**Kick-off: driverless tote carrier**

We are starting a low mobile robot that carries bins through warehouses. The buyer rents such units by the month to web shops and parts stores whose pickers walk too far. Units move from site to site, are handled by untrained people and come back knocked about. We plan 400 a year. It is a middle-priced product: price counts, but a unit standing idle costs the buyer more.

- **Load:** two totes side by side, each 475 x 355 mm and 197 mm high, 100 kg together.
- **Space:** loaded, it passes under rack beams 450 mm above the floor and turns round in an aisle 1.0 m wide. Empty, it weighs under 80 kg, the limit of the buyer's van hoist.
- **Duty:** at least 1.3 m/s on open floor, and 8 hours on a charge.
- **Floors:** indoor, swept and damp-mopped, 5 to 35 °C. Ramps up to 4 degrees. It starts against a 3 mm edge and crosses an 8 mm one under way.
- **Sites:** no tracks in the floor. Each station has a 40 mm printed code on the floor, and the robot must confirm that it stands over it.
- **Charging:** the buyer's docks stay. They give 58 V and 20 A through two level contacts on the centre line, 50 and 74 mm above the floor.
- **People:** they share the floor with it. ISO 3691-4 applies. Anyone on either side can stop it, and a stopped or flat unit can be pushed away by hand.
- **Knocks:** trolley buffers, 120 mm above the floor, hit the nose with up to 1 kN. That must not shift its sensors.
- **Upkeep:** one person changes a worn drive tyre on site with hand tools.

Processes and suppliers are open. Please come back with a layout and a check against each of these points.

**Design reasoning**

**What the aisle and the totes fix**

Two totes side by side cover about 711 x 475 mm. With the drive axle 75 mm from one end, the far corner would sweep √(636² + 237²) = 679 mm, a circle of 1.36 m. The aisle is 1.0 m. So the two drive wheels sit in the middle, the robot turns about its own centre, and four casters stand at the corners. The body becomes 740 x 500 mm with rounded corners.

The beams leave 253 mm below the totes. I put the deck at 200 mm.

**Keeping the tyres on the floor**

Six rigid wheels fail at the foot of a ramp. With the casters trailing, a 4 degree foot leaves the middle wheels 9 mm in the air. So each drive wheel slides vertically, 15 mm down and 10 mm up.

Two springs of 2.85 N/mm, pressed 41 mm, give 234 N. With about 61 N of module weight, each tyre bears 295 N on a level floor, whatever the payload. At a friction of 0.6 the pair grips with 354 N. Braking at 1 m/s² down 4 degrees with 172 kg asks 172 + 118 = 290 N. At the ramp's foot the springs have relaxed and grip falls to 292 N; rolling drag of about 17 N brings the need down to 273 N.

The casters take the payload: (981 + 122) / 4 = 276 N each on average, against a rating of 100 kg.

The wheel carrier is 6 mm bent steel on two 16 mm hardened shafts, 212 mm apart, with long ball bushes. A tyre slipping sideways puts 177 N x 83 mm = 15 N m on the pair, which bears 39 N m. The shafts stand in the tyre's middle plane, so its upright load does not tip the bushes. A top plate and a third post brace each pair.

**Fitting two drives beside a battery**

An in-line motor would lie across the robot. The gearbox's mounting face is 169 mm from the centre line, and the 140 mm motor alone would reach to 29 mm, into the battery. A right-angle gearbox turns the motor rearward, tilted up 18 degrees to clear the caster. The central bay then holds a battery 170 mm wide.

Each 400 W motor gives 1.27 x 15 x 0.9 = 17 N m at the wheel. Climbing 4 degrees at 0.5 m/s² takes 118 + 86 + 17 = 221 N, or 8.3 N m a wheel. The gearbox is rated at 40 N m, and its output bearings at 2 kN against the tyre's 295 N. A tyre slipping sideways also tilts them with 177 N x 75 mm = 13 N m, which is to be checked with the supplier. At 3,000 rpm the 150 mm wheel runs at 1.57 m/s; I set the limit at 1.5.

**Seeing people, and the two wedges nobody sees**

A safety laser scanner in the nose looks through a slot with a 270 degree view, and also does the navigating. A second one in the tail sees 150 degrees, for reversing and docking. With the tyres sliding at 0.6 m/s², stopping from 1.55 m/s takes 2.0 m, plus 0.19 m for response and 0.25 m of allowances. The field is 2.7 m. The scan plane is 158 mm up, so four ultrasonic sensors watch lower down in front.

Between the two views a wedge beside each rear flank stays blind. Touch alone cannot guard a fast turn: at 40 degrees a second a corner moves 34 mm in the 0.12 s before braking starts. Fast turns are therefore allowed only after 0.5 m of forward travel with a clear field round the robot. All others are held to 5 degrees a second, or 36 mm/s at the corner.

For those, the rear covers are the bumper. The shell's tail and the rear rim float 8 mm to each side on sleeves in slots, against contact edges that switch at 2 mm. The shell's slots are 10 mm wide on 8 mm sleeves. Over the 672 mm between the end tabs, ABS outgrows the steel by up to 0.8 mm in 15 K, less than the 1 mm of play. The robot's own heat comes on top.

**Frame, covers and their processes at 400 a year**

The base is 6 mm laser-cut steel with welded ribs, powder coated. Each caster runs in a welded cup, so the mop water it throws stays off the electrics. The deck is 8 mm aluminium on six posts, whose M8 threads also take lifting eyes. As a 350 mm strip over the 380 mm between the rear posts, it sees about 6 MPa under half the load. Eight upstands of 3 mm aluminium are welded to it, four round each tote's foot, and rise 8 mm above the mat.

Shelves and brackets are laser-cut steel, bent where needed; no tools have to be paid off. The shell is thermoformed ABS. A steel shell would screen the antennas and could not flex as a bumper, and an injection tool of this size is hard to pay back at 400 a year. Forming asks for draft, generous radii and a tolerance on the wall, so the sliding tabs run on sleeves longer than the wall is thick. The rims are thermoformed polycarbonate. Of the covers, only the small button pods and the scanner hood are injection moulded.

Behind the nose a flat steel bar, rolled to its bow, passes the trolley's knock through four welded arms into the front shelf.

**Power, stopping and pushing by hand**

The battery is lithium iron phosphate, 48 V and 24 Ah: 1,152 Wh, or 144 W over 8 hours. Two copper strips at the rear meet the dock. A downward camera on the front shelf reads the station code through an open shaft.

Each flank has a stop button. Buttons, scanners, contact edges and encoders go to a two-channel safety controller. Spring brakes sit in the motors. A hold-to-run button opens them from a small standby battery, so a flat unit can be pushed.

Motor cables have slack for the suspension. The harness runs in clips on the battery box. All the deck's leads end in one plug with a service loop in the tail, away from the wheels.

**Assembly and the tyre change**

Casters go in from below, then the drive modules from above with springs and top plates. Electrics, battery, posts, shell and scanners follow. The deck is wired on the bench with rims and buttons, plugged in and screwed down.

For a tyre, the robot stands on blocks. Eight screws come out from below; the wheel slides 9 mm outward, clears the gearbox flange by 0.5 mm and drops through the base. The covers stay on.

**Check against the brief**

- Two totes, 100 kg: met. With only the rubber mat's friction to hold the totes, a knock could drop 50 kg on a foot, so low upstands stand round the totes' feet; pickers lift the totes over them. A knock of 1 kN moves 172 kg at 5.8 m/s². If both totes then press on one upstand without any friction, its root sees 581 N x 10 mm / 120 mm³ = 48 MPa, against a yield of about 65 MPa beside the weld. The feet have 2.5 mm of play to each side; setting down worn totes is to be tested.
- Beams at 450 mm: met, 397 mm loaded.
- Aisle of 1.0 m: met, about 860 mm with the totes at the end of their play. At the slow rate a half turn on the spot takes at least 36 s, the price of the blind wedges.
- Under 80 kg: to be weighed before release; I estimate 69 to 73 kg.
- 1.3 m/s: met, 1.5 m/s.
- 8 hours: to be tested. I estimate a mean draw of 130 W. That leaves a tenth for ageing, so a larger battery has to be worked out.
- Ramps of 4 degrees: climbing is met loaded on a dry floor, with 9 of 10 mm of upward travel used at the crest. Braking at the foot has 7% of grip to spare on an assumed friction: to be tested. Empty, only 85 to 122 N rests on the casters and the springs add 103 N there, so at 85 N a light unit lifts off its casters. Softer springs have to be worked out, then tested.
- Edges: 3 mm from rest needs about 262 N, since the trailing front casters carry 615 N. That is met on a dry floor with the load shared between the totes. With all 100 kg in the front tote it needs about 406 N, more than the grip of 354 N: missed. With all of it in the rear tote, a backward start needs at least 379 N: missed too. Question to the buyer: may one tote be limited to 70 kg? That needs 262 + 144 x 20/50 = 320 N, or 337 N with 17 N of rolling drag. The grip is only 5% more, so this start is then to be tested. Crossing 8 mm takes 4.9 J with a shared load; at 0.3 m/s the robot has 7.7 J. To be tested.
- Damp-mopped floors: at a friction of 0.4 the grip is 236 N, so the start against a 3 mm edge is missed and needs larger casters. The rest is to be tested. The openings round the drives stay open, so standing water is excluded.
- 5 to 35 °C: not shown for the shell, whose play is used up at 19 K. Its warmth in use is to be measured and the slots widened to suit; the electrics are to be tested.
- No tracks, and station codes: provided for; reading is to be tested on worn codes.
- Docks: met in height, with strips at 50 and 74 mm. Whether the battery takes 58 V and 20 A is to be settled with its supplier.
- ISO 3691-4: to be assessed. The bumper's weakest spot is the rear flank about 295 mm behind the middle, where it has 6 mm of travel left after its switch, against 3 to 4 mm of stopping movement in a slow turn on the spot. In a stop from 1.5 m/s, a turn that fades with the speed would move this spot 26 mm/s x (0.12 + 0.75) s = 23 mm. On a touch the drives therefore take out the turn first, in 0.02 s at 1 m/s², then brake straight: the spot moves 26 mm/s x (0.12 + 0.02) s = 4 mm. Slow turns under way are to be tested. With totes on, the bumper is not always the first to touch: at the end of its play the rear tote's corner reaches 430 mm from the middle, the shell's only 411 mm. In a slow turn it can press a leg unfelt, with up to 354 N x 200 / 430 = 165 N. This too is to be assessed, and a torque limit for slow turns worked out.
- Stop from either side: met. Pushing by hand: a pressed stop button must first be twisted free; force to be tested.
- 1 kN on the nose: to be tested. Between arms 154 mm apart, a bar of 21 x 6 mm would see 153 MPa if its ends are held and 306 MPa if they can turn, against a yield of 235 MPa. So the guard's bar is 30 x 8 mm and sees 1,000 N x 154 mm / 4 / 320 mm³ = 120 MPa at most. An arm that takes the whole blow sees 81 MPa at its screw hole. A guard 176 mm wide would leave the blow beside it to the shell, so the bar spans 400 mm of the nose; round the corners only the shell takes it. The ultrasonic sensors sit in the shell, which gives 5 mm before it meets the bar; their seats have to be worked out.
- Tyre change: to be timed. There is only 10 mm beside the tyre for the key. The base must rise 126 mm to let the wheel out, so one person needs a jack; points for it aren't in the model yet.
- Cost: not costed.

**The heavy tote**

The buyer's answer on tote weight holds up the release: without a yes, the start against a 3 mm edge stays missed with a heavy tote, and on a damp floor it is missed either way. Larger casters have to be worked out, and the model that follows doesn't have them.

design.py (build123d, millimetres) builds the pieces and their assembly, and ends with product, the parts list, where each made piece names the folder of its shop programs. Its other words: bodies: what moves as one, the first standing still; joins: how the copies of a body hold; joints: a tree, each at 0 in the pose drawn; stops: copies that meet at the end of a range; couples: gears, screws, belts and cables; rolls: how it runs on the floor; springs: their two ends; cables: drawn only; order: each copy with the way it comes from, and how far; show: about six seconds of the product at work; along: threaded on before the wire is fixed; bends: pressed aside as the other moves; carries: the load of its use; yearly: how many are made in a year; spec: the ratings, loads, sizes and flows of such a product; drives: what moves each axis; tools: tool points with their payload. Part 1 of 4:

FILE: design.py
"""Laser-guided tote carrier: two sprung drive wheels, four casters, a formed shell and a flat deck. The front is at -x."""

import functools
import math

from build123d import *


# ---------------------------------------------------------------- body
HALF_L, HALF_W, HEIGHT = 370, 250, 200
BOW_R, CORNER_R = 1200, 55  # in plan; the rear is like the front
BASE_Z, BASE_T = 24, 6
BASE_TOP = BASE_Z + BASE_T
SKIRT_IN, CREASE_Z, SHOULDER_Z = 13, 75, 173  # the skirt leans in below the crease
SHELL_DRAFT, SHELL_WALL, SKIRT_R, CREASE_R = 1.5, 3.6, 6, 8  # a 6 mm sheet thins to this wall
SLOT_Z, SLOT_END = 146, -48  # scanner slot: its floor, and where it ends on the flanks
SONAR_Y, SONAR_Z, SONAR_D, SONAR_HOLE = (-189, -63, 63, 189), 51, 20, 18
FLANGE_IN, TAB_IN, TAB_W, WINDOW_R = 20, 42, 40, 7  # the shell's foot and its screw tabs
SIDE_TAB_X, END_TAB_Y, TAB_SCREW_IN = 175, 90, 31
SEAM = 1
FLOAT, SLEEVE_PLAY = 8, 0.6  # the shell's tail and the rear rim are a bumper, which floats so far to each side on sleeves in slots
SHELL_SLEEVE, RIM_SLEEVE = (8, 5.3, 4.5), (7, 4.3, 3)  # outside, bore, length; longer than the thickest formed wall
TAB_PLAY = 2  # the shell's slots are wider, so that it still floats when it grows with heat
RIM_FRONT, RIM_WALL = 352, 2.5  # over the slot the rim stands back from the nose
RIM_CREST_IN, RIM_STEP_IN, RIM_LEDGE_IN, RIM_R = 10, 18, 42, 7
DECK_T, MAT_T, DECK_IN = 8, 2, 20
DECK_TOP = HEIGHT - MAT_T
DECK_Z = DECK_TOP - DECK_T
RIM_LEAN = RIM_CREST_IN / (DECK_TOP - SHOULDER_Z)
POD_X, POD_L, POD_Z, POD_R, POD_WALL, PANEL_Y = 38, 106, 141, 18, 3, 234  # button recess
POD_LEDGE, POD_LEDGE_T, POD_DRAFT, POD_SCREW_X, POD_SCREW_Y = 23, 4, 0.6, (-10, 44), 216
STAY_T, STAY_R, STAY_W, STAY_IN, STAY_H, BUMPER = 3, 3, 26, 10, 29, (12, 6)  # they back the shell's free top edge ahead of the pods
EDGE_X, EDGE_L, EDGE_H, EDGE_T = 235, 120, 18, 12  # two contact edges behind each rear flank centre the bumper and sense its travel
EDGE_ANGLE, EDGE_DROP = (20, 30, 3), 13.5  # their carrier's width, height and wall, and the edge's middle below its top
EDGE_HOLE_X, EDGE_HOLE_IN = (19, 51), 14  # from the carrier's middle and from its outer face
STOP_AT, RESET_AT, POWER_AT = (14, 175), (68, 177), (66, 155)  # x, z
STOP_HOLE, BUTTON_HOLE = (22.3, 30.5), (16.2, 23)  # hole, room for the nut
LINER_WALL, LINER_DRAFT, LINER_R, LINER_NOSE, LINER_GAP = 3, 3, 5, -250, 1.2  # the slot's back wall is a V
TAPE_W, TAPE_T, TAPE_Z = 8, 2, 176  # the light band is the opal rim
REAR_TAPE_Z = 184  # above the contact edges
HOOD_Z, HOOD_H, HOOD_HALF_W, HOOD_WALL, HOOD_DRAFT, HOOD_IN = 142, 31.5, 162, 2, 1, 0.5  # the rear scanner's duct, in a notch of the shell
HOOD_NOTCH = HOOD_HALF_W + SEAM + FLOAT  # that notch's half width
HOOD_THROAT, HOOD_MOUTH = 32, (359, 167)  # its half width at the scanner's axis, and a point that its wall runs to
HOOD_SCREW, HOOD_EAR, HOOD_EAR_X, HOOD_EAR_DRAFT = (308, 82), (20, 3.2), (300, 340), 0.6
CHARGE_SLOT_X, CHARGE_SLOT_L, CHARGE_SLOT_D = HALF_L, 110 + 2 * FLOAT, 80  # the charging block's slot in the shell has round ends
TOTE_L, TOTE_W, TOTE_H = 475, 355, 197
TOTE_AT = (9, 0)
TOTE_FOOT_IN, TOTE_PLAY = 21, 2.5  # a tote's foot lies so far inside its outline, and has so much play to each upstand
UPSTAND, UPSTAND_WELD = (80, 3, 10), 2  # length, thickness and height, which stays under the tote's lowest rib; room for the weld

# ---------------------------------------------------------------- chassis
# The springs press each tyre down with 295 N at any load, and the casters take the payload; 122 N stay on them when the robot is empty.
# On a dry floor (friction 0.6) that gives 354 N of grip. The drives speed up at 0.5 m/s2 and brake at 1 m/s2 at most, which asks 319 N with 100 kg down 5 degrees.
WHEEL_D, WHEEL_W, TREAD_T, TRACK = 150, 40, 6, 400
AXLE_Z, WHEEL_Y = WHEEL_D / 2, TRACK / 2
RATIO, MOTOR_TILT = 15, 18
TURN_RATE, CREEP_RATE = 40, 5  # degrees a second that trip the monitor, with and without a clear turning field
GEAR_PILOT, GEAR_FLANGE, GEAR_FLANGE_T, GEAR_PCD, FLANGE_Z = 64, 86, 4, 79, 19.5  # mounting face of a size 64 flange gearbox, and its output's height
GEAR_D, GEAR_DEEP, GEAR_NECK, GEAR_AXIS, CLAMP_AT = 70, 66, 95, -37, (-12.5, 4, 12)
MOTOR_SQUARE, MOTOR_L, MOTOR_PILOT, MOTOR_PCD, MOTOR_SHAFT = 60, 140, 50, 70, 14  # 60 mm servo flange
GUIDE_X, GUIDE_D, BUMP, DROOP = 106, 16, 10, 15  # the droop keeps the tyres down at the foot of a ramp
CARRIER_T, CARRIER_R, CARRIER_HALF_H, CARRIER_FLAT, ARM_END_Z, ARM_SLOT = 6, 8, 45, 32, 56, (240, 15)
EAR_Y, EAR_TOP, EAR_W, EAR_RELIEF, EAR_SKIM = 31, 80, 48, 6, 0.5  # the ears are faced square after bending
CARRIER_Y = WHEEL_Y - EAR_Y
HUB_D = WHEEL_D - 2 * TREAD_T
HUB_DISH_D, HUB_WEB, HUB_SEAT, HUB_BORE = 122, 10, FLANGE_Z - EAR_Y, 20
HUB_PILOT, HUB_RECESS, HUB_PCD, HUB_SCREWS, FLANGE_THREAD = 40, 2.5, 31.5, 8, 8  # the gearbox's flange, sizes of ISO 9409-1-31.5
HUB_HOLE_PCD, HUB_HOLE_D, HUB_HOLES = 86, 22, 6
HUB_GROOVE_Z, HUB_GROOVE_W, HUB_GROOVE_DEPTH = 12, 4, 1  # the tread is keyed by two grooves and a knurl
BUSH_D, BUSH_L, BUSH_FLANGE, BUSH_FLANGE_T, BUSH_PCD = 28, 70, 48, 6, 38  # long ball bush with a centre flange, LMFC16L; the pair bears 39 N m, and a tyre slips at 12 to 20
BUSH_SLEEVE = (BUSH_L - BUSH_FLANGE_T) / 2
SPRING_Z = EAR_TOP + BUSH_FLANGE_T
TOP_Z, TOP_T, TOP_NOTCH = 132, 6, 84
SPRING_WIRE, SPRING_D, SPRING_COILS, SPRING_FREE = 2.8, 36, 6, 87  # 2.85 N/mm, 117 N as fitted
BUFFER_D, BUFFER_BORE = 28, 15.6
REBOUND_L, BUMP_L = EAR_TOP - BUSH_SLEEVE - DROOP - BASE_TOP, TOP_Z - SPRING_Z - BUSH_SLEEVE - BUMP
BRACE_AT, BRACE_D = (-62, 148), 16
ARCH_T, ARCH_R, ARCH_Y, ARCH_W, ARCH_FOOT = 1, 1, WHEEL_Y - 22, 43, 18  # the wheel arch: its strip begins at ARCH_Y
ARCH_TOP, ARCH_ROOF, ARCH_END = WHEEL_D + BUMP + 3, 34, WHEEL_D / 2 + 4.5  # on the sheet's middle: the roof's height and half length, and the legs
ARCH_CHEEK, ARCH_SCREW = (31, 50), (22, ARCH_Y - 11)  # the cheek's half length at its top and at its foot
CASTER_X, CASTER_Y, CASTER_D, CASTER_W, CASTER_H, CASTER_TRAIL = 260, 150, 75, 28, 93, 25
CASTER_PLATE, CASTER_PLATE_T, CASTER_HOLES, CASTER_WELL = 70, 3, 56, 132
POCKET_D, POCKET_WALL, POCKET_H, LID_D, LID_T = 140, 3, CASTER_H - BASE_TOP, 136, 6  # each caster runs in a closed cup: a ring of tube under a lid
LID_BEND, LID_SLOPE, LID_R = 38, 30, 6  # inward of the caster's plate the cup slopes down, and clears the motor at full droop
LID_SCREWS = [(-6, -44), (-6, 44), (44, 0)]  # for the shelves; x points to the robot's end
RIB_T, RIB_H, LONG_RIB_L, LONG_RIB_Y, CROSS_RIB_L, CROSS_RIB_X = 6, 20, 400, 96, 115, 138
POST_D = 18
POST_AT = [(x, s * y) for x, y in ((-215, 54), (-105, 135), (187, 190)) for s in (-1, 1)]  # their M8 threads also take lifting eyes

# ---------------------------------------------------------------- equipment
BATTERY_X, BATTERY_L, BATTERY_W, BATTERY_H = -15, 300, 170, 148
BOX_T, BOX_R, BOX_H, STRAP_W, STRAP_FOOT, STRAP_PITCH, PAD_T, PAD_SQUEEZE = 2, 2, 154, 60, 24, 36, 6, 2
STRAP_T, STRAP_R, PAD_SIZE, PAD_R, PAD_PITCH = 3, 3, (40, STRAP_W - 10), 5, BATTERY_L - 50  # the pads lie near the strap's bends, where it is stiff
BOX_WINDOW, BOX_WINDOW_Z, BOX_WINDOW_PITCH = (76, 90), 70, 94
CLIP_X, CLIP_Z, CLIP_ROOM = (-120, -20, 110), 170, (12, 20)  # the harness runs in clips on the box's walls
DECK_CLIP_X, DECK_CLIP_Y, DECK_PLUG_AT, DECK_PLUG_HOLES = (-140, 45, 120), 120, (185, 0), 56  # and the deck's leads in clips under it, to one plug
STRAP_IN, BOX_HALF_W = BATTERY_L / 2 + 1, BATTERY_W / 2 + 1
STRAP_SCREW, STRAP_END = STRAP_IN + STRAP_T + 15, STRAP_IN + STRAP_T + STRAP_FOOT
BATTERY_Z = BASE_TOP + BOX_T
SHELF_T, SHELF_R = 4, 5
SHELF_Z = CASTER_H + LID_T  # the shelves lie flat on the pockets, which lead the heat of computer and drivers into the base
SHELF_TOP = SHELF_Z + SHELF_T
FRONT_SHELF_X, FRONT_SHELF_HALF_W, FRONT_SHELF_NOTCH = (-319, -170), 206, (-197, 62)
REAR_SHELF_X, REAR_SHELF_HALF_W, REAR_SHELF_NOTCH, REAR_SHELF_HORN = (246, 319), 218, (258, 52), (330, 66)
SCANNER_SQUARE, SCANNER_H, SCAN_PLANE, SCAN_WINDOW = 80, 95, 67, 24  # a compact safety scanner, sizes of Hokuyo UAM-05LP; the plane is the window's middle, above the foot
SCANNER_BODY, SCANNER_HEAD, SCANNER_CAP, SCANNER_SCREW, SCANNER_THREAD, SCANNER_PLUG = 50, 72, 62, 40, 9, (28, 32)
FRONT_SCANNER_X, REAR_SCANNER_X, SCANNER_HOLE, SCANNER_BAY = -302, 316, SCANNER_HEAD + 4, (43, 49)  # the bay in each shelf: behind the axis, and to each side
SCANNER_Z = SLOT_Z + SCAN_WINDOW / 2 - SCAN_PLANE  # both windows lie wholly above the slot's floor
CRADLE_X, CRADLE_Y, CRADLE_HALF_W, CRADLE_T, CRADLE_R, CRADLE_GAP = (-34, 38), 43, 63, 3, 3, 2  # the scanner's bracket; x points inward from its axis
JACK_X, JACK_Y, JACK_L = (-2, 32), 56, 8  # it stands on four set screws, and is drawn down by a screw between each pair
GUARD_IN, GUARD_T, GUARD_H, GUARD_HALF_W, GUARD_DROP = 10, 8, 30, 200, 3  # it takes a knock on the nose into the frame; the bar reaches so far below its arms
GUARD_ARM_Y, GUARD_ARM_W, GUARD_ARM_BACK, GUARD_SCREW_X = (77, 183), 22, -284, (-309, -293)  # the arms pass the scanner and the sensors' leads
UPRIGHT_X, UPRIGHT_Y, UPRIGHT_T, UPRIGHT_R, UPRIGHT_HEEL, UPRIGHT_SCREW = 343, (28, 41), 6, 6, 298, (310, 28)  # the charging block's bracket
CHARGE_W, CHARGE_H, CHARGE_Z, CHARGE_T, CHARGE_SCREW = 180, 48, 38, 24, (35, 16)
SWITCH_Y, SWITCH_WELL, SWITCH_PANEL = 65, 40, 6  # the main switch, sunk in the charging block
CHARGE_MID = CHARGE_Z + CHARGE_H / 2
STRIP_L, STRIP_W, STRIP_T, STRIP_SUNK, STRIP_PITCH, STRIP_SCREW = 56, 14, 4, 3, 24, 19
CONTACT_POST, CONTACT_HOLE = 30, 8.5  # a brass post joins each strip to its lug, metal to metal, and passes freely through the block
COMPUTER_AT, COMPUTER_HOLES = (-236, 135), (70, 130)
BOARD_AT, BOARD_SIZE, BOARD_HOLES, BOARD_T, BOARD_POST, CLINCH_D = (-240, -130), (84, 120), (74, 110), 1.6, 8, 4.2
DRIVER_AT, DRIVER_HOLES = (266, 132), 136
CONVERTER_AT, CONVERTER_SIZE, CONVERTER_HOLES = (306, -160), (40, 90, 36), 102
ROUTER_AT, STANDBY_AT, ROUTER_HOLES = (-165, -155), (-165, 155), 88
CAMERA_AT, CAMERA_HOLES, CAMERA_LENS = (-229, 0), 54, 30  # on the front shelf, 98 above the floor; it checks the stop on a station's 40 mm code
CAMERA_WINDOW, SHROUD_WALL, SHROUD_R = (56, 76), 2, 4  # it sees 74 x 100 of floor, down an open shaft with no pane
SHROUD_H = SHELF_Z - BASE_TOP - 0.5
SPEAKER_AT, SPEAKER_HOLES = (-300, 0), 64
RAIL_X, RAIL_L, RAIL_HOLES, RAIL_H = 206, 154, 100, 7.5  # top-hat rail EN 60715, 35 x 7.5
ANTENNA_AT = [(-181, -160), (309, 209)]
DRAG_AT = (175, 60)
LINER_POSTS = [(x, s * y) for x, y in ((-309, 98), (-178, 198)) for s in (-1, 1)]  # clear of the computer's sockets
LINER_POST_H = SLOT_Z - LINER_WALL - SHELF_TOP
BOARD_PLUGS = {  # on the signal board
    "supply": (34, 43), "safety": (34, 28), "deck light": (34, 13), "floor light": (34, -12), "router": (34, -26), "power button": (34, -40), "computer": (18, 53),
    "sonar 4": (-34, 14), "sonar 3": (-34, -12), "sonar 2": (-34, -26), "sonar 1": (-34, -40)}
PLUG_H, INLET_H, BOARD_HOLE_D = 7, 16.5, 3.2  # the 24 V inlet is a latched JST VH plug
LIGHT_AT, LIGHT_ANGLE, LIGHT_SIZE, LIGHT_HOLES, LIGHT_POST = (-232, 118), 45, (170, 20), 158, 6
LIGHT_SPOTS = [(LIGHT_AT[0], s * LIGHT_AT[1], 90 - s * LIGHT_ANGLE) for s in (-1, 1)]  # x, y, angle
GLOW_AT, GLOW_L, GLOW_HOLE_X = (-123, 225), 75, -142  # LED tape under the base lights the floor by each flank
DIFFUSER_T, DIFFUSER_POST, DIFFUSER_IN = 3, 12, 7.5
DIFFUSER_SCREWS = [(-299, 47), (-278, 186), (-128, 192)]
CLEAR = {3: 3.4, 4: 4.5, 5: 5.5, 6: 6.6, 8: 9}  # clearance holes
SINK = {4: 9, 5: 11.3, 6: 13.5, 8: 18}  # countersinks for ISO 10642

LOW = (Align.CENTER, Align.CENTER, Align.MIN)
HIGH = (Align.CENTER, Align.CENTER, Align.MAX)
SIDES = (-1, 1)  # left, right


def grid(at, dx, dy):
    """The corners of a hole pattern; a pitch of 0 gives a pair."""
    return [(at[0] + i * dx / 2, at[1] + j * dy / 2) for i in (SIDES if dx else (0,)) for j in (SIDES if dy else (0,))]


def circle_of(pcd, count, start=0):
    return [(pcd / 2 * math.cos(a), pcd / 2 * math.sin(a)) for a in (math.radians(start + k * 360 / count) for k in range(count))]


def bow_x(y, inset=0, half_l=HALF_L):
    """Where the bowed end lies at y."""
    return half_l - BOW_R + math.sqrt((BOW_R - inset) ** 2 - y * y)


def skirt_in(z):
    """How far the shell's outside lies inside the full outline at height z."""
    crease = (SHOULDER_Z - CREASE_Z) * math.tan(math.radians(SHELL_DRAFT))
    if z >= CREASE_Z:
        return crease * (SHOULDER_Z - z) / (SHOULDER_Z - CREASE_Z)
    return crease + (SKIRT_IN - crease) * (CREASE_Z - z) / (CREASE_Z - BASE_TOP)


CASTER_AT = grid((0, 0), 2 * CASTER_X, 2 * CASTER_Y)
BRACES = grid((BRACE_AT[0], 0), 0, 2 * BRACE_AT[1])
GUIDE_AT = [(x, s * WHEEL_Y) for s in SIDES for x in (-GUIDE_X, GUIDE_X)]
FIXED_GUIDES, FLOATING_GUIDES = GUIDE_AT[::2], GUIDE_AT[1::2]  # a countersink centres the front shaft; the rear one is screwed down where its bush holds it
ARCH_SCREWS = grid((0, ARCH_SCREW[1]), 2 * ARCH_SCREW[0], 0)
SHELL_SCREWS = grid((0, 0), 2 * SIDE_TAB_X, 2 * (HALF_W - TAB_SCREW_IN)) + grid((0, 0), 2 * round(bow_x(END_TAB_Y, TAB_SCREW_IN)), 2 * END_TAB_Y)
FIXED_TABS, SLIDING_TABS = ([(x, y) for x, y in SHELL_SCREWS if x * end > 0] for end in SIDES)
STRAP_SCREWS = grid((BATTERY_X, 0), 2 * STRAP_SCREW, STRAP_PITCH)
SHELF_SCREWS = {s: [(s * (CASTER_X + x), c * CASTER_Y + y) for c in SIDES for x, y in LID_SCREWS] for s in SIDES}
SCANNER_TAPS = grid((0, 0), SCANNER_SCREW, SCANNER_SCREW)
CRADLE_JACKS = [(x, s * JACK_Y) for x in JACK_X for s in SIDES]
CRADLE_HOLES = grid((sum(JACK_X) / 2, 0), 0, 2 * JACK_Y)
CRADLE_SCREWS = {s: [(axis - s * x, y) for x, y in CRADLE_HOLES] for s, axis in zip(SIDES, (FRONT_SCANNER_X, REAR_SCANNER_X))}
HOOD_POSTS = grid((HOOD_SCREW[0], 0), 0, 2 * HOOD_SCREW[1])
UPRIGHT_SCREWS = grid((UPRIGHT_SCREW[0], 0), 0, 2 * UPRIGHT_SCREW[1])
GUARD_SCREWS = [(x, s * y) for y in GUARD_ARM_Y for x in GUARD_SCREW_X for s in SIDES]
DRIVER_SCREWS = [p for s in SIDES for p in grid((DRIVER_AT[0], s * DRIVER_AT[1]), 0, DRIVER_HOLES)]
BASE_UNIT_SCREWS = grid(ROUTER_AT, 0, ROUTER_HOLES) + grid(STANDBY_AT, 0, ROUTER_HOLES) + grid(SPEAKER_AT, 0, SPEAKER_HOLES)
FRONT_UNIT_SCREWS = grid(COMPUTER_AT, *COMPUTER_HOLES) + grid(CAMERA_AT, 0, CAMERA_HOLES)
REAR_UNIT_SCREWS = DRIVER_SCREWS + grid(CONVERTER_AT, 0, CONVERTER_HOLES)
BOARD_SCREWS = grid((0, 0), *BOARD_HOLES) + grid((0, 0), BOARD_HOLES[0], 0)
BOARD_POSTS = [(BOARD_AT[0] + x, BOARD_AT[1] + y) for x, y in BOARD_SCREWS]
RAIL_SCREWS = grid((RAIL_X, 0), 0, RAIL_HOLES)
RIM_SCREW_IN = 32
RIM_SCREW_Y, RIM_END_Y, STAY_X, RIM_TIP_X = HALF_W - RIM_SCREW_IN, 110, -32, 115
NOSE_SCREWS = [(x, s * y) for s in SIDES for x, y in ((-240, RIM_SCREW_Y), (-round(bow_x(RIM_END_Y, RIM_SCREW_IN, RIM_FRONT)), RIM_END_Y))]
STAY_SCREWS = grid((STAY_X, 0), 0, 2 * RIM_SCREW_Y)
RIM_SEAT, RIM_PLAY = DECK_Z - RIM_SLEEVE[2], RIM_SLEEVE[2] - RIM_WALL  # the rear rim lies on its washers and on the upper edge carriers
LOW_EDGE_TOP = SHELF_TOP + EDGE_ANGLE[2]  # the lower ones lie on the rear shelf
EDGE_Y, LOW_EDGE_Y = (round(HALF_W - skirt_in(top - EDGE_DROP) - SHELL_WALL - EDGE_H, 1) for top in (RIM_SEAT, LOW_EDGE_TOP))
EDGE_HOLES = [(s * x, -EDGE_HOLE_IN) for s in SIDES for x in EDGE_HOLE_X]
EDGE_SCREWS = grid((EDGE_X, 0), 2 * EDGE_HOLE_X[1], 2 * (EDGE_Y - EDGE_HOLE_IN))
LOW_EDGE_SCREWS = [(EDGE_X + x, s * (LOW_EDGE_Y - EDGE_HOLE_IN)) for s in SIDES for x in EDGE_HOLE_X]
TAIL_SCREWS = grid((round(bow_x(RIM_END_Y, RIM_SCREW_IN)), 0), 0, 2 * RIM_END_Y) + grid((RIM_TIP_X, 0), 0, 2 * (EDGE_Y - EDGE_HOLE_IN))
FRONT_RIM_SCREWS, REAR_RIM_SCREWS = NOSE_SCREWS + STAY_SCREWS, TAIL_SCREWS + EDGE_SCREWS
POD_SCREWS = [(x, s * POD_SCREW_Y) for s in SIDES for x in POD_SCREW_X]
LIGHT_SCREWS = [(x + u, y + v) for x, y, angle in LIGHT_SPOTS for u, v in circle_of(LIGHT_HOLES, 2, angle)]
DIFFUSER_POSTS = [(x, s * y) for s in SIDES for x, y in DIFFUSER_SCREWS]
DECK_PLUG_SCREWS = grid(DECK_PLUG_AT, 0, DECK_PLUG_HOLES)
GLOW_HOLES = grid((GLOW_HOLE_X, 0), 0, 2 * GLOW_AT[1])
TOTES = grid(TOTE_AT, TOTE_W + 1, 0)
UPSTAND_IN = TOTE_FOOT_IN - TOTE_PLAY + UPSTAND_WELD  # from a tote's outline to the mat's edge before an upstand
UPSTANDS = [Location((x + s * (TOTE_W / 2 - UPSTAND_IN), y, 0), (0, 0, -90 * s)) for x, y in TOTES for s in SIDES] + [
    Location((x, y + s * (TOTE_L / 2 - UPSTAND_IN), 0), (0, 0, 90 - 90 * s)) for x, y in TOTES for s in SIDES]

# Tapped holes by thread size
BASE_TAPS = {4: BASE_UNIT_SCREWS + RAIL_SCREWS, 5: SHELL_SCREWS + UPRIGHT_SCREWS + [DRAG_AT], 6: STRAP_SCREWS}
DECK_TAPS = {3: LIGHT_SCREWS + DIFFUSER_POSTS, 4: FRONT_RIM_SCREWS + REAR_RIM_SCREWS + POD_SCREWS + DECK_PLUG_SCREWS}
LID_TAPS = {5: LID_SCREWS, 6: grid((0, 0), CASTER_HOLES, CASTER_HOLES)}
FRONT_SHELF_TAPS = {4: FRONT_UNIT_SCREWS + CRADLE_SCREWS[-1] + LINER_POSTS, 5: GUARD_SCREWS}
REAR_SHELF_TAPS = {4: REAR_UNIT_SCREWS + CRADLE_SCREWS[1] + HOOD_POSTS + LOW_EDGE_SCREWS}
CHARGE_SCREWS = grid((0, CHARGE_MID), 2 * CHARGE_SCREW[0], 2 * CHARGE_SCREW[1])  # y, z


def holes(points, d):
    """Round openings, for a sketch that is being built."""
    with BuildSketch() as sketch:
        with Locations(*points):
            Circle(d / 2)
    return sketch.sketch


def float_slots(points, sleeve, play=SLEEVE_PLAY):
    """Slots across the robot, whose ends stop the bumper on its sleeves."""
    with BuildSketch() as sketch:
        with Locations(*points):
            SlotOverall(sleeve[0] + 2 * FLOAT, sleeve[0] + play, rotation=90)
    return sketch.sketch


def tapped(taps):
    return [holes(points, d) for d, points in taps.items()]


# ================================================================ skin
def end_path(x0, half_l, inset=0):
    """The outline of one end, from x0 on the flank at -y round the end at +x to x0 on the other flank."""
    y = HALF_W - CORNER_R
    x = bow_x(y, CORNER_R, half_l)
    w, r, k = HALF_W - inset, CORNER_R - inset, (BOW_R - inset) / (BOW_R - CORNER_R)
    tx, ty = half_l - BOW_R + (x - half_l + BOW_R) * k, y * k
    with BuildLine() as path:
        Line((x0, -w), (x, -w))
        RadiusArc((x, -w), (tx, -ty), -r)
        ThreePointArc((tx, -ty), (half_l - inset, 0), (tx, ty))
        RadiusArc((tx, ty), (x, w), -r)
        Line((x, w), (x0, w))
    return path.wire()


@functools.cache
def plan(inset, front=HALF_L):
    """The body's outline from above, drawn in by inset."""
    with BuildSketch() as sketch:
        with BuildLine():
            add(end_path(0, HALF_L, inset))
            add(end_path(0, front, inset).rotate(Axis.Z, 180))
        make_face()
    return sketch.sketch


def swept(profile, x0, half_l):
    """A profile (inset, z) carried round one end."""
    return Solid.sweep((Plane((x0, -HALF_W, 0), (0, 1, 0), (1, 0, 0)) * profile).face(), end_path(x0, half_l))


def shell_profile(top, wall=0):
    """What lies inside the shell's outer face, or inside its wall."""
    with BuildSketch() as profile:
        Polygon((100, BASE_TOP), (100, 260), (skirt_in(260), 260), (skirt_in(CREASE_Z), CREASE_Z), (SKIRT_IN, BASE_TOP), align=None)
        fillet(profile.vertices().sort_by_distance((SKIRT_IN, BASE_TOP))[0], SKIRT_R)
        fillet(profile.vertices().sort_by_distance((0, CREASE_Z))[0], CREASE_R)
        if wall:
            offset(amount=-wall)
        with Locations((-10, 0)):
            Rectangle(TAB_IN + 14, top, align=Align.MIN, mode=Mode.INTERSECT)
    return profile.sketch


def shell_window():
    """The opening in the shell's foot; eight tabs reach into it."""
    with BuildSketch() as tabs:
        add(plan(FLANGE_IN - 4))
        add(plan(TAB_IN), mode=Mode.SUBTRACT)
        with BuildSketch(mode=Mode.PRIVATE) as bands:
            with Locations((-SIDE_TAB_X, 0), (SIDE_TAB_X, 0)):
                Rectangle(TAB_W, 2 * HALF_W)
            with Locations((0, -END_TAB_Y), (0, END_TAB_Y)):
                Rectangle(2 * HALF_L, TAB_W)
        add(bands.sketch, mode=Mode.INTERSECT)
    with BuildSketch() as window:
        add(plan(FLANGE_IN))
        add(tabs.sketch, mode=Mode.SUBTRACT)
        corners = [v for v in window.vertices() if min(abs(abs(abs(v.X) - SIDE_TAB_X) - TAB_W / 2), abs(abs(abs(v.Y) - END_TAB_Y) - TAB_W / 2)) < 0.01]
        fillet(corners, WINDOW_R)
    return window.sketch


def sonar_place(y):
    """Where a sensor's level axis leaves the skirt; z points outward, y down."""
    x = bow_x(y, skirt_in(SONAR_Z))
    return Plane((-x, y, SONAR_Z), (y, x - HALF_L + BOW_R, 0), (HALF_L - BOW_R - x, y, 0))


def pod_outline(grow=0):
    """The button pod from the side: round below, square where the rim halves meet it."""
    with BuildSketch() as outline:
        with Locations((POD_X, POD_Z - grow)):
            Rectangle(POD_L + 2 * grow, HEIGHT - POD_Z + 10, align=(Align.CENTER, Align.MIN))
        fillet(outline.vertices().group_by(Axis.Y)[0], POD_R + grow)
    return outline.sketch


def make_shell():
    with BuildPart() as shell:
        add(swept(shell_profile(SHOULDER_Z) - shell_profile(HEIGHT, SHELL_WALL), 0, HALF_L))
        mirror(about=Plane.YZ)
        with BuildSketch(Plane.XY.offset(BASE_TOP)):
            add(shell_window())
            add(holes(FIXED_TABS, CLEAR[6]))  # wide, so that the plastic can move
            add(float_slots(SLIDING_TABS, SHELL_SLEEVE, TAB_PLAY))  # the tail sways on both flanks as on leaf springs
        extrude(amount=SHELL_WALL + 1, mode=Mode.SUBTRACT)
        with Locations((SLOT_END, 0, SLOT_Z)):  # scanner slot
            Box(HALF_L, 3 * HALF_W, HEIGHT, align=(Align.MAX, Align.CENTER, Align.MIN), mode=Mode.SUBTRACT)
        with BuildSketch(Plane.XZ):  # button pods
            add(pod_outline(SEAM))
        extrude(amount=HALF_L, both=True, mode=Mode.SUBTRACT)
        with Locations((HALF_L, 0, HOOD_Z - SEAM)):  # the rear scanner looks out here
            Box(50, 2 * HOOD_NOTCH, HEIGHT, align=LOW, mode=Mode.SUBTRACT)
        with Locations(*[sonar_place(y) for y in SONAR_Y]):
            Cylinder(SONAR_HOLE / 2, 20, mode=Mode.SUBTRACT)
        with BuildSketch(Plane.XY.offset(CHARGE_Z - SEAM)):  # charging block
            with Locations((CHARGE_SLOT_X, 0)):
                SlotCenterToCenter(CHARGE_SLOT_L, CHARGE_SLOT_D, rotation=90)
        extrude(amount=CHARGE_H + 2 * SEAM, mode=Mode.SUBTRACT)
    return shell.part


def hood_fan(wall):
    """The rear scanner's duct from outside, or its bore, which is higher than the scanner's window."""
    (mouth_x, mouth_y), axis = HOOD_MOUTH, REAR_SCANNER_X
    far = 2 * mouth_x - axis, 2 * mouth_y - HOOD_THROAT
    roof = [(x, HOOD_H / 2 - wall - (HALF_L - x) * math.tan(math.radians(HOOD_DRAFT))) for x in (axis, far[0])]
    with BuildPart() as fan:
        with BuildSketch(Plane.XY.offset(HOOD_Z)):
            Polygon((axis, -HOOD_THROAT), (far[0], -far[1]), far, (axis, HOOD_THROAT), align=None)
            if wall:
                offset(amount=-wall)
            add(holes([(axis, 0)], SCANNER_HOLE), mode=Mode.SUBTRACT)
        extrude(amount=HOOD_H)
        with BuildSketch(Plane.XZ):
            with Locations((0, HOOD_Z + HOOD_H / 2)):
                Polygon(*[(x, -z) for x, z in roof], *reversed(roof), align=None)
        extrude(amount=HALF_L, both=True, mode=Mode.INTERSECT)
    return fan.part


HOOD_SEAT = SHELF_TOP + LINER_POST_H
HOOD_EAR_T = HOOD_EAR[1] - 2 * (HOOD_EAR_X[1] - HOOD_SCREW[0] - 4) * math.tan(math.radians(HOOD_EAR_DRAFT))  # where pillar and washer bear


def hood_moulding():
    with BuildPart() as hood:
        add(hood_fan(0))
        extrude(plan(HOOD_IN), amount=HEIGHT, dir=(0, 0, 1), mode=Mode.INTERSECT)
        Box(3 * HALF_L, 2 * HOOD_HALF_W, 2 * HEIGHT, mode=Mode.INTERSECT)
        with BuildSketch(Plane.YZ.offset(HOOD_EAR_X[1])):
            with Locations(*[(y, HOOD_SEAT + HOOD_EAR_T / 2) for _, y in HOOD_POSTS]):
                Rectangle(*HOOD_EAR)
        extrude(amount=HOOD_EAR_X[0] - HOOD_EAR_X[1], taper=HOOD_EAR_DRAFT)
        add(hood_fan(HOOD_WALL), mode=Mode.SUBTRACT)
    return hood.part


def make_scanner_hood():
    """A flat fan from the rear scanner's head out through the shell: it leaves 150 degrees of view, shuts the bay off from fingers and dirt, and lifts off its two pillars."""
    with BuildPart() as hood:
        add(hood_moulding())
        with Locations(*upright(HOOD_POSTS, HOOD_SEAT)):
            Hole(CLEAR[5] / 2)
    return hood.part


def rim_profile(bottom, wall=0):
    """What lies under the rim's outer face, or under its wall: shoulder, crest, and a ledge under the deck."""
    with BuildSketch() as profile:
        Polygon((-RIM_LEAN * 40, SHOULDER_Z - 40), (100, SHOULDER_Z - 40), (100, DECK_Z), (RIM_STEP_IN + 0.6, DECK_Z), (RIM_STEP_IN, DECK_TOP), (RIM_CREST_IN, DECK_TOP), align=None)
        for corner, radius in (((RIM_CREST_IN, DECK_TOP), RIM_R), ((RIM_STEP_IN, DECK_TOP), 3.2), ((RIM_STEP_IN + 0.6, DECK_Z), 1.2)):
            fillet(profile.vertices().sort_by_distance(corner)[0], radius)
        if wall:
            offset(amount=-wall)
        with Locations((-20, bottom)):
            Rectangle(RIM_LEDGE_IN + 20, HEIGHT, align=Align.MIN, mode=Mode.INTERSECT)
    return profile.sketch


def rim_wall(seam=SEAM):
    return rim_profile(SHOULDER_Z + seam) - rim_profile(SHOULDER_Z - 5, RIM_WALL)


FRONT_RIM_START, REAR_RIM_START = POD_L / 2 + SEAM - POD_X, POD_X + POD_L / 2 + SEAM  # each as if its end were at +x


def make_front_rim():
    with BuildPart() as rim:
        add(swept(rim_wall(), FRONT_RIM_START, RIM_FRONT).rotate(Axis.Z, 180))
        with Locations(*[(x, y, DECK_Z) for x, y in FRONT_RIM_SCREWS]):
            Hole(CLEAR[5] / 2, 4)
    return rim.part


def make_rear_rim():
    with BuildPart() as rim:
        add(swept(rim_wall(SEAM + RIM_PLAY), REAR_RIM_START, HALF_L))
        with BuildSketch(Plane.XY.offset(DECK_Z)):
            add(float_slots(REAR_RIM_SCREWS, RIM_SLEEVE))
        extrude(amount=-RIM_WALL, mode=Mode.SUBTRACT)
    return rim.part


POD_BACK = PANEL_Y - POD_WALL
BUTTON_HOLES = [(STOP_AT, STOP_HOLE), (RESET_AT, BUTTON_HOLE), (POWER_AT, BUTTON_HOLE)]


def pod_cores():  # the pod's two square corners are cored out from behind
    with BuildPart() as pins:
        with BuildSketch(Plane.XZ.offset(POD_BACK)):
            add(holes(grid((POD_X, DECK_TOP - 4.2), POD_L - 8.4, 0), 4))
        extrude(amount=7)
    return pins.part


def pod_moulding(button_holes):
    """The recess for the buttons, on the flank at -y, parted in its back face. Its lip follows shell and rim."""
    middle, size = (POD_X, (POD_Z + DECK_TOP) / 2), (POD_L, DECK_TOP - POD_Z)
    with BuildPart() as part:
        with BuildSketch(Plane.XZ.offset(POD_BACK)):
            add(pod_outline())
            with Locations(middle):
                Rectangle(*size, mode=Mode.INTERSECT)
        extrude(amount=HALF_W - POD_BACK + 1, taper=POD_DRAFT)
        with BuildSketch(Plane.YZ.offset(POD_X)) as flank:
            Polygon((0, POD_Z), (0, DECK_TOP), (RIM_CREST_IN - HALF_W, DECK_TOP), (-HALF_W, SHOULDER_Z), (skirt_in(POD_Z) - HALF_W, POD_Z), align=None)
            fillet(flank.vertices().sort_by_distance((-HALF_W, DECK_TOP))[0], RIM_R)
        extrude(amount=POD_L, both=True, mode=Mode.INTERSECT)
        with BuildSketch(Plane.XZ.offset(PANEL_Y)):
            with Locations(middle):
                RectangleRounded(size[0] - 2 * POD_WALL, size[1] - 2 * POD_WALL, POD_R - POD_WALL)
        extrude(amount=HALF_W - PANEL_Y + 1, taper=-POD_DRAFT, mode=Mode.SUBTRACT)
        add(pod_cores(), mode=Mode.SUBTRACT)
        with BuildSketch(Plane.XZ.offset(POD_BACK)):  # the ledge takes a blow on the stop button into the deck
            with Locations((POD_X, DECK_Z)):
                Rectangle(POD_L, POD_LEDGE_T, align=(Align.CENTER, Align.MAX))
        extrude(amount=-POD_LEDGE, taper=POD_DRAFT)
        fillet(part.edges().filter_by(Axis.X).sort_by_distance((POD_X, -POD_BACK, DECK_Z - POD_LEDGE_T))[0], POD_WALL / 2)
        for (x, z), (hole, room) in button_holes:
            with Locations(Location((x, -POD_BACK, z), (-90, 0, 0))):
                Cylinder(hole / 2, POD_WALL, align=HIGH, mode=Mode.SUBTRACT)
                Cone(room / 2, room / 2 + POD_LEDGE * math.tan(math.radians(POD_DRAFT)), POD_LEDGE, align=LOW, mode=Mode.SUBTRACT)
        with BuildSketch(Plane.XZ.offset(POD_BACK)):  # the stop button's nut reaches up through the ledge
            with Locations((STOP_AT[0], DECK_Z)):
                Rectangle(STOP_HOLE[0] + 1, 3 * POD_LEDGE_T)
        extrude(amount=-POD_LEDGE, taper=-POD_DRAFT, mode=Mode.SUBTRACT)
    return part.part


def make_button_pod():
    with BuildPart() as pod:
        add(pod_moulding(BUTTON_HOLES))
        with Locations(*upright(POD_SCREWS[:2], DECK_Z)):
            Hole(CLEAR[4] / 2, POD_LEDGE_T + 1)
    return pod.part


def make_stop_pod():  # far side, for the second stop button and the brake release
    with BuildPart() as pod:
        add(mirror(pod_moulding(BUTTON_HOLES[:2]), Plane.XZ, mode=Mode.PRIVATE))
        with Locations(*upright(POD_SCREWS[2:], DECK_Z)):
            Hole(CLEAR[4] / 2, POD_LEDGE_T + 1)
    return pod.part


def vee(back=0):
    """The wedge behind the scanner's 270 degree field."""
    apex = SLOT_END - HALF_W + back * math.sqrt(2)
    with BuildSketch() as wedge:
        nose, far = LINER_NOSE + back, HALF_W + 60
        Polygon((nose, nose - apex), (nose, apex - nose), (apex + far, -far), (apex + far, far), align=None)
        fillet(wedge.vertices().group_by(Axis.X)[0], 50 - back)
    return wedge.sketch


def liner_form(wall):
    """What lies under the liner's upper face, or under its wall."""
    with BuildPart() as form:
        with Locations((-HALF_L / 2 + 30, 0, SLOT_Z - wall)):
            Box(HALF_L + 160, 2 * HALF_W + 200, 20, align=HIGH)
        with BuildSketch(Plane.XY.offset(SLOT_Z - wall)):
            add(vee(wall))
        extrude(amount=SHOULDER_Z - SLOT_Z + 10, taper=LINER_DRAFT)
        foot = form.faces().filter_by(Plane.XY).group_by(Axis.Z)[1][0].inner_wires()[0]
        fillet([e for e in foot.edges() if e.center().X < 0], LINER_R + wall)
    return form.part


def liner_outline():
    return plan(skirt_in(SLOT_Z - LINER_WALL) + SHELL_WALL + LINER_GAP)


def make_slot_liner():
    with BuildPart() as liner:
        add(liner_form(0))
        add(liner_form(LINER_WALL), mode=Mode.SUBTRACT)
        with BuildSketch(Plane.XY.offset(SLOT_Z - LINER_WALL)):
            add(liner_outline())
            with Locations((SLOT_END + 10, 0)):
                Rectangle(2 * HALF_L, 3 * HALF_W, align=(Align.MIN, Align.CENTER), mode=Mode.SUBTRACT)
            add(holes([(FRONT_SCANNER_X, 0)], SCANNER_HOLE), mode=Mode.SUBTRACT)
            add(holes(LINER_POSTS, CLEAR[5]), mode=Mode.SUBTRACT)
        extrude(amount=SHOULDER_Z - SLOT_Z + LINER_WALL, mode=Mode.INTERSECT)
    return liner.part


def make_diffuser():
    """One half of the slot's roof; the other half is the same, turned over."""
    with BuildPart() as diffuser:
        with BuildSketch() as outline:
            add(plan(DIFFUSER_IN, RIM_FRONT))
            add(vee(8), mode=Mode.SUBTRACT)
            with Locations((SLOT_END, SEAM)):
                Rectangle(HALF_L, HALF_W, align=(Align.MAX, Align.MIN), mode=Mode.INTERSECT)
            add(holes([(FRONT_SCANNER_X, 0)], SCANNER_HEAD), mode=Mode.SUBTRACT)  # the scanner's cap reaches up through it
            add(holes(DIFFUSER_SCREWS, CLEAR[3]), mode=Mode.SUBTRACT)
        extrude(amount=DIFFUSER_T)
    return diffuser.part


def deck_flat():
    """Behind the pods it is narrower than the mat, and leaves the rear rim its travel."""
    radius = DECK_T / 2
    step = REAR_RIM_START - SEAM - radius
    with BuildSketch() as flat:
        add(plan(DECK_IN).moved(Location((0, FLOAT))))
        add(plan(DECK_IN).moved(Location((0, -FLOAT))), mode=Mode.INTERSECT)
        with Locations((step, 0)):
            Rectangle(2 * HALF_L, 2 * HALF_W, align=(Align.MAX, Align.CENTER))
        add(plan(DECK_IN, RIM_FRONT), mode=Mode.INTERSECT)
        fillet(flat.vertices().sort_by_distance((step, 0))[:2], radius)
    return flat.sketch


def make_deck():
    with BuildPart() as deck:
        with BuildSketch():
            add(deck_flat())
            add(tapped(DECK_TAPS), mode=Mode.SUBTRACT)
        extrude(amount=DECK_T)
        with Locations(*[(x, y, DECK_T) for x, y in POST_AT]):
            CounterSinkHole(CLEAR[8] / 2, SINK[8] / 2, counter_sink_angle=90)
    return deck.part


def make_mat():
    with BuildPart() as mat:
        with BuildSketch():
            add(plan(DECK_IN, RIM_FRONT))
            add(holes(POST_AT, SINK[8] + 2), mode=Mode.SUBTRACT)
            with Locations(*UPSTANDS):
                Rectangle(UPSTAND[0] + 4, 14, align=(Align.CENTER, Align.MIN), mode=Mode.SUBTRACT)
        extrude(amount=MAT_T)
    return mat.part


def make_upstand():
    """Keeps a tote's foot on the deck; y points away from the tote, from the mat's edge."""
    with BuildPart() as upstand:
        with Locations((0, UPSTAND_WELD, 0)):
            Box(*UPSTAND, align=(Align.CENTER, Align.MIN, Align.MIN))
        chamfer(upstand.edges().group_by(Axis.Z)[-1], 1)
    return upstand.part


# ================================================================ welded base
def wheel_opening(side):
    """Room for wheel, carrier and gearbox. With its screws undone from below, a wheel slides 9 outward off its flange and drops out; no cover comes off."""
    with BuildSketch() as opening:
        with Locations((0, side * WHEEL_Y)):
            Rectangle(2 * ARCH_END + 3, WHEEL_W + 20)
        with Locations((0, side * (CARRIER_Y + 2.5))):
            Rectangle(*ARM_SLOT)
        with Locations((3, side * (CARRIER_Y - GEAR_DEEP / 2 + 2))):
            Rectangle(100, GEAR_DEEP + 8)
        fillet(opening.vertices(), 5)
    return opening.sketch


def base_flat():
    with BuildSketch() as flat:
        add(plan(SKIRT_IN))
        add([wheel_opening(s) for s in SIDES], mode=Mode.SUBTRACT)
        add(holes(CASTER_AT, CASTER_WELL), mode=Mode.SUBTRACT)
        with Locations(CAMERA_AT):
            RectangleRounded(*CAMERA_WINDOW, 5, mode=Mode.SUBTRACT)
        add(holes([SPEAKER_AT] + [(SPEAKER_AT[0] + x, y) for x, y in circle_of(32, 6)], 9), mode=Mode.SUBTRACT)
        add(holes(POST_AT, CLEAR[8]), mode=Mode.SUBTRACT)
        add(holes(BRACES + GLOW_HOLES, CLEAR[6]), mode=Mode.SUBTRACT)
    return flat.sketch


def make_base_plate():
    with BuildPart() as base:
        with BuildSketch():
            add(base_flat())
            add(tapped(BASE_TAPS), mode=Mode.SUBTRACT)
            add(holes(FLOATING_GUIDES, CLEAR[6]), mode=Mode.SUBTRACT)
        extrude(amount=BASE_T)
        with Locations(*hanging(FIXED_GUIDES, 0)):
            CounterSinkHole(CLEAR[6] / 2, SINK[6] / 2, counter_sink_angle=90)
    return base.part


SHROUD_SIZE = [side + 2 * SHROUD_WALL for side in CAMERA_WINDOW]


def make_camera_shroud():
    """A matt black shaft from the base's window up to the shelf. It shuts the bay off, and the reader's sealed face is wiped from below."""
    with BuildPart() as shroud:
        with BuildSketch():
            RectangleRounded(*SHROUD_SIZE, SHROUD_R)
            RectangleRounded(*CAMERA_WINDOW, SHROUD_R - SHROUD_WALL, mode=Mode.SUBTRACT)
        extrude(amount=SHROUD_H)
    return shroud.part


def rib(length):
    with BuildPart() as bar:
        Box(length, RIB_T, RIB_H, align=LOW)
    return bar.part


def make_long_rib():
    return rib(LONG_RIB_L)


def make_cross_rib():
    return rib(CROSS_RIB_L)


def bent(points, t, r):
    """The section of a strip of thickness t, bent with inner radius r along this centre line."""
    with BuildSketch() as section:
        with BuildLine():
            FilletPolyline(*points, radius=r + t / 2)
        trace(line_width=t)
    return section.sketch


def make_caster_pocket():
    with BuildPart() as pocket:
        add(tube(POCKET_D, POCKET_D - 2 * POCKET_WALL, POCKET_H))
        with Locations(Location((-LID_BEND, 0, POCKET_H), (0, -LID_SLOPE, 0))):
            Box(POCKET_D, POCKET_D, POCKET_H, align=LOW, mode=Mode.SUBTRACT)
    return pocket.part


LID_CHORD = math.sqrt((LID_D / 2) ** 2 - LID_BEND**2)  # half the bend's length


def lid_seat():
    with BuildSketch() as seat:
        Circle(LID_D / 2)
        with Locations((-LID_BEND, 0)):
            Rectangle(LID_D, LID_D, align=(Align.MAX, Align.CENTER), mode=Mode.SUBTRACT)
    return seat.sketch

def lid_flap():
    """From the end of the bend; its edge comes to lie over the ring's wall."""
    slope = math.radians(LID_SLOPE)
    length = (LID_D / 2 - LID_BEND - LID_R * math.sin(slope)) / math.cos(slope)
    with BuildSketch() as flap:
        with BuildLine():
            ThreePointArc((0, LID_CHORD), (-length, 0), (0, -LID_CHORD))
            Line((0, -LID_CHORD), (0, LID_CHORD))
        make_face()
    return flap.sketch


def make_pocket_lid():
    """The caster hangs under it; its screws and the shelf's fill all the holes."""
    knee = Location((-LID_BEND, 0, -LID_R), (0, -LID_SLOPE, 0))
    with BuildPart() as lid:
        with BuildSketch():
            add(lid_seat())
            add(tapped(LID_TAPS), mode=Mode.SUBTRACT)
        extrude(amount=LID_T)
        revolve(lid.faces().filter_by(Plane.YZ), Axis(knee.position, (0, -1, 0)), LID_SLOPE)
        with BuildSketch(Plane(knee).offset(LID_R)):
            add(lid_flap())
        extrude(amount=LID_T)
    return lid.part


# ================================================================ suspension and wheels
def pillar(d, length, thread, depth):
    """A round bar with a tapped hole in each end."""
    core = thread - {6: 1, 8: 1.2}[thread]
    with BuildPart() as bar:
        Cylinder(d / 2, length, align=LOW)
        chamfer(bar.edges().filter_by(GeomType.CIRCLE), 0.5)
        with Locations(Location((0, 0, 0)), Location((0, 0, length), (180, 0, 0))):
            Cylinder(thread / 2, depth, align=LOW, mode=Mode.SUBTRACT)
            Cylinder(core / 2, depth + 4, align=LOW, mode=Mode.SUBTRACT)
    return bar.part


GUIDE_THREAD, POST_THREAD = (6, 31), (8, 18)  # size, depth


def make_guide_shaft():
    return pillar(GUIDE_D - 0.01, TOP_Z - BASE_TOP, *GUIDE_THREAD)  # g6


def make_brace_post():
    return pillar(BRACE_D, TOP_Z - BASE_TOP, *GUIDE_THREAD)


def make_deck_post():
    return pillar(POST_D, DECK_Z - BASE_TOP, *POST_THREAD)


def top_plate_flat():
    """Ties two guide shafts to the brace post, round the wheel and clear of the motor; turned over for the left side."""
    end, out, wheel, motor = GUIDE_X + SPRING_D / 2 + 1, WHEEL_Y + SPRING_D / 2 + 1, ARCH_Y - 2, CARRIER_Y + GEAR_AXIS + MOTOR_SQUARE / 2 + 2
    inner, notch = BRACE_AT[1] - 13, TOP_NOTCH
    with BuildSketch() as outline:
        Polygon((-end, out), (-end, wheel), (BRACE_AT[0] - 12, inner), (0, inner), (50, motor), (end, motor), (end, out), (notch, out), (notch, wheel), (-notch, wheel), (-notch, out), align=None)
        fillet(outline.vertices(), 7)
        add(holes([(-GUIDE_X, WHEEL_Y), (GUIDE_X, WHEEL_Y), BRACE_AT], CLEAR[6]), mode=Mode.SUBTRACT)
    return outline.sketch


def make_top_plate():
    with BuildPart() as plate:
        with BuildSketch():
            add(top_plate_flat())
            add(holes(ARCH_SCREWS, 4), mode=Mode.SUBTRACT)
        extrude(amount=TOP_T)
    return plate.part


ARCH_KNEE, ARCH_TOE, ARCH_SEAT = ARCH_TOP - (ARCH_END - ARCH_ROOF), BASE_Z + 1, TOP_Z + TOP_T


def make_wheel_arch():
    """Parts the tyre from the buttons, their leads and the guides. Its cheek stands on the top plate, and its legs end in the base's opening."""
    t, reach = ARCH_T, ARCH_T + ARCH_R
    half = [(ARCH_END, ARCH_TOE), (ARCH_END, ARCH_KNEE), (ARCH_ROOF, ARCH_TOP)]
    (neck, wing), y, top = ARCH_CHEEK, ARCH_Y - reach + t / 2, ARCH_TOP + t / 2 - reach
    with BuildPart() as arch:
        with BuildSketch(Plane.YZ):  # cheek and foot
            add(bent([(ARCH_Y + 1, ARCH_TOP), (y, ARCH_TOP), (y, ARCH_SEAT + t / 2), (ARCH_Y - ARCH_FOOT, ARCH_SEAT + t / 2)], t, ARCH_R))
        extrude(amount=wing, both=True)
        with BuildSketch(Plane.XZ):
            edge = [(wing, ARCH_SEAT), (wing, top - wing + neck), (neck, top), (neck, ARCH_TOP + t)]
            Polygon(*edge, *[(-x, z) for x, z in reversed(edge)], align=None)
        extrude(amount=-HALF_W, mode=Mode.INTERSECT)
        with BuildSketch(Plane.XZ.offset(-ARCH_Y)):
            add(bent([*half, *[(-x, z) for x, z in reversed(half)]], t, ARCH_R))
        extrude(amount=-ARCH_W)
        with Locations(*upright(ARCH_SCREWS, ARCH_SEAT + t)):
            Hole(CLEAR[4] / 2, t)
    return arch.part


EAR_BEND = EAR_TOP + EAR_SKIM - AXLE_Z - CARRIER_T - CARRIER_R  # where the ears' bends begin, from the axle


def gear_bolts(turn=0):
    """Six of the flange's eight holes; the two under the gearbox's neck stay empty."""
    return circle_of(GEAR_PCD, 8, 22.5 + turn)[1:-1]


CARRIER_TAPS = gear_bolts(MOTOR_TILT) + gear_bolts(180 - MOTOR_TILT)  # one set for each side


def carrier_web():
    """The carrier's upright web, like a bridge, from the axle."""
    end, ear = GUIDE_X + EAR_W / 2, GUIDE_X - EAR_W / 2
    half = [(ear, -CARRIER_HALF_H), (end, ARM_END_Z - AXLE_Z), (end, EAR_BEND), (ear, EAR_BEND), (ear, EAR_BEND - 3),
            (ear - EAR_RELIEF, EAR_BEND - 3), (ear - EAR_RELIEF, 14), (CARRIER_FLAT, CARRIER_HALF_H)]
    with BuildSketch() as web:
        Polygon(*half, *[(-x, z) for x, z in reversed(half)], align=None)
        fillet([v for v in web.vertices() if abs(v.Y - EAR_BEND + 3) < 0.01], 2.5)
        fillet([v for v in web.vertices() if abs(v.X) < ear - 1 and abs(v.Y - EAR_BEND) > 4], 10)
    return web.sketch


def make_carrier():
    """Origin on the axle, in the gearbox's face; the ears reach toward +y, into the tyre's middle plane. Both bushes' seats are bored in one clamping, H7."""
    top = EAR_TOP - AXLE_Z
    middle = top + EAR_SKIM - CARRIER_T / 2
    with BuildPart() as carrier:
        with BuildSketch(Plane.XZ):
            add(carrier_web())
            Circle(GEAR_PILOT / 2, mode=Mode.SUBTRACT)
            add(holes(CARRIER_TAPS, 4), mode=Mode.SUBTRACT)
        extrude(amount=-CARRIER_T)
        for x in (-GUIDE_X, GUIDE_X):
            with BuildSketch(Plane.YZ.offset(x)):
                add(bent([(CARRIER_T / 2, EAR_BEND - 1), (CARRIER_T / 2, middle), (EAR_Y + BUSH_FLANGE / 2 - 1, middle)], CARRIER_T, CARRIER_R))
            extrude(amount=EAR_W / 2, both=True)
            with Locations((x, EAR_Y, top)):
                Box(EAR_W + 2, 2 * EAR_Y, CARRIER_T, align=LOW, mode=Mode.SUBTRACT)
                Hole(BUSH_D / 2, CARRIER_T)
                with PolarLocations(BUSH_PCD / 2, 4, 45):
                    Hole(4 / 2, CARRIER_T)
    return carrier.part


def tube(d, bore, length):
    with BuildPart() as part:
        Cylinder(d / 2, length, align=LOW)
        Cylinder(bore / 2, length, align=LOW, mode=Mode.SUBTRACT)
    return part.part


def make_spring():
    return tube(SPRING_D, SPRING_D - 2 * SPRING_WIRE, TOP_Z - SPRING_Z)


def make_rebound_stop():
    return tube(BUFFER_D, BUFFER_BORE, REBOUND_L)


def make_bump_stop():
    return tube(BUFFER_D, BUFFER_BORE, BUMP_L)


HUB_FILLET, HUB_CHAMFER = 2, 0.5


def hub_grooves():
    with BuildPart() as rings:
        for side in SIDES:
            add(tube(HUB_D, HUB_D - 2 * HUB_GROOVE_DEPTH, HUB_GROOVE_W).moved(Location((0, 0, side * HUB_GROOVE_Z - HUB_GROOVE_W / 2))))
    return rings.part


def make_hub():
    """z points outward; a recess in the web's inner face takes the gearbox's flange."""
    w, dish, inner, outer, pilot = WHEEL_W / 2, HUB_DISH_D / 2, HUB_SEAT - HUB_RECESS, HUB_SEAT + HUB_WEB, HUB_PILOT / 2
    with BuildPart() as hub:
        with BuildSketch(Plane.XZ) as section:
            Polygon((HUB_BORE / 2, HUB_SEAT), (pilot, HUB_SEAT), (pilot, inner), (dish, inner), (dish, -w), (HUB_D / 2, -w), (HUB_D / 2, w), (dish, w), (dish, outer), (HUB_BORE / 2, outer), align=None)
            fillet([v for v in section.vertices() if v.X == dish and abs(v.Y) < w], HUB_FILLET)
            chamfer([v for v in section.vertices() if v.X == HUB_BORE / 2 or (v.X, v.Y) == (pilot, inner) or (v.X == dish and abs(v.Y) == w)], HUB_CHAMFER)
        revolve(axis=Axis.Z)
        add(hub_grooves(), mode=Mode.SUBTRACT)
        with PolarLocations(HUB_PCD / 2, HUB_SCREWS):
            Hole(CLEAR[5] / 2)
        with PolarLocations(HUB_HOLE_PCD / 2, HUB_HOLES):
            Hole(HUB_HOLE_D / 2)
    return hub.part


def make_tread():
    with BuildPart() as tread:
        add(tube(WHEEL_D, HUB_D, WHEEL_W).moved(Location((0, 0, -WHEEL_W / 2))))
        fillet(tread.edges().filter_by(GeomType.CIRCLE).group_by(SortBy.RADIUS)[-1], 4)
        add(hub_grooves())
    return tread.part


# ================================================================ sheet metal and boards
def box_tongues():
    """A tongue at each end of the box lies under the strap's foot."""
    with BuildSketch() as tongues:
        RectangleRounded(2 * STRAP_END, STRAP_W, 3)
        add(holes(grid((0, 0), 2 * STRAP_SCREW, STRAP_PITCH), CLEAR[6]), mode=Mode.SUBTRACT)
    return tongues.sketch


def box_windows():
    with BuildSketch() as windows:
        with GridLocations(BOX_WINDOW_PITCH, 0, 3, 1):
            RectangleRounded(*BOX_WINDOW, 10)
    return windows.sketch


def make_battery_box():
    y = BOX_HALF_W + BOX_T / 2
    with BuildPart() as box:
        with BuildSketch(Plane.YZ):
            add(bent([(-y, BOX_H), (-y, BOX_T / 2), (y, BOX_T / 2), (y, BOX_H)], BOX_T, BOX_R))
        extrude(amount=BATTERY_L / 2, both=True)
        with BuildSketch(Plane.XZ):
            with Locations((0, BOX_WINDOW_Z)):
                add(box_windows())
        extrude(amount=BATTERY_W, both=True, mode=Mode.SUBTRACT)
        with BuildSketch():
            add(box_tongues())
        extrude(amount=BOX_T)
    return box.part


STRAP_H = BATTERY_H + PAD_T - PAD_SQUEEZE  # inside; it squeezes the foam pads by a third


def make_battery_strap():
    x, low, high = STRAP_IN + STRAP_T / 2, STRAP_T / 2, STRAP_H + STRAP_T / 2
    with BuildPart() as strap:
        with BuildSketch(Plane.XZ):
            add(bent([(-STRAP_END, low), (-x, low), (-x, high), (x, high), (x, low), (STRAP_END, low)], STRAP_T, STRAP_R))
        extrude(amount=STRAP_W / 2, both=True)
        with GridLocations(2 * STRAP_SCREW, STRAP_PITCH, 2, 2):
            Hole(CLEAR[6] / 2)
    return strap.part


def make_battery_pad():
    with BuildPart() as pad:
        with BuildSketch():
            RectangleRounded(*PAD_SIZE, PAD_R)
        extrude(amount=PAD_T)
    return pad.part
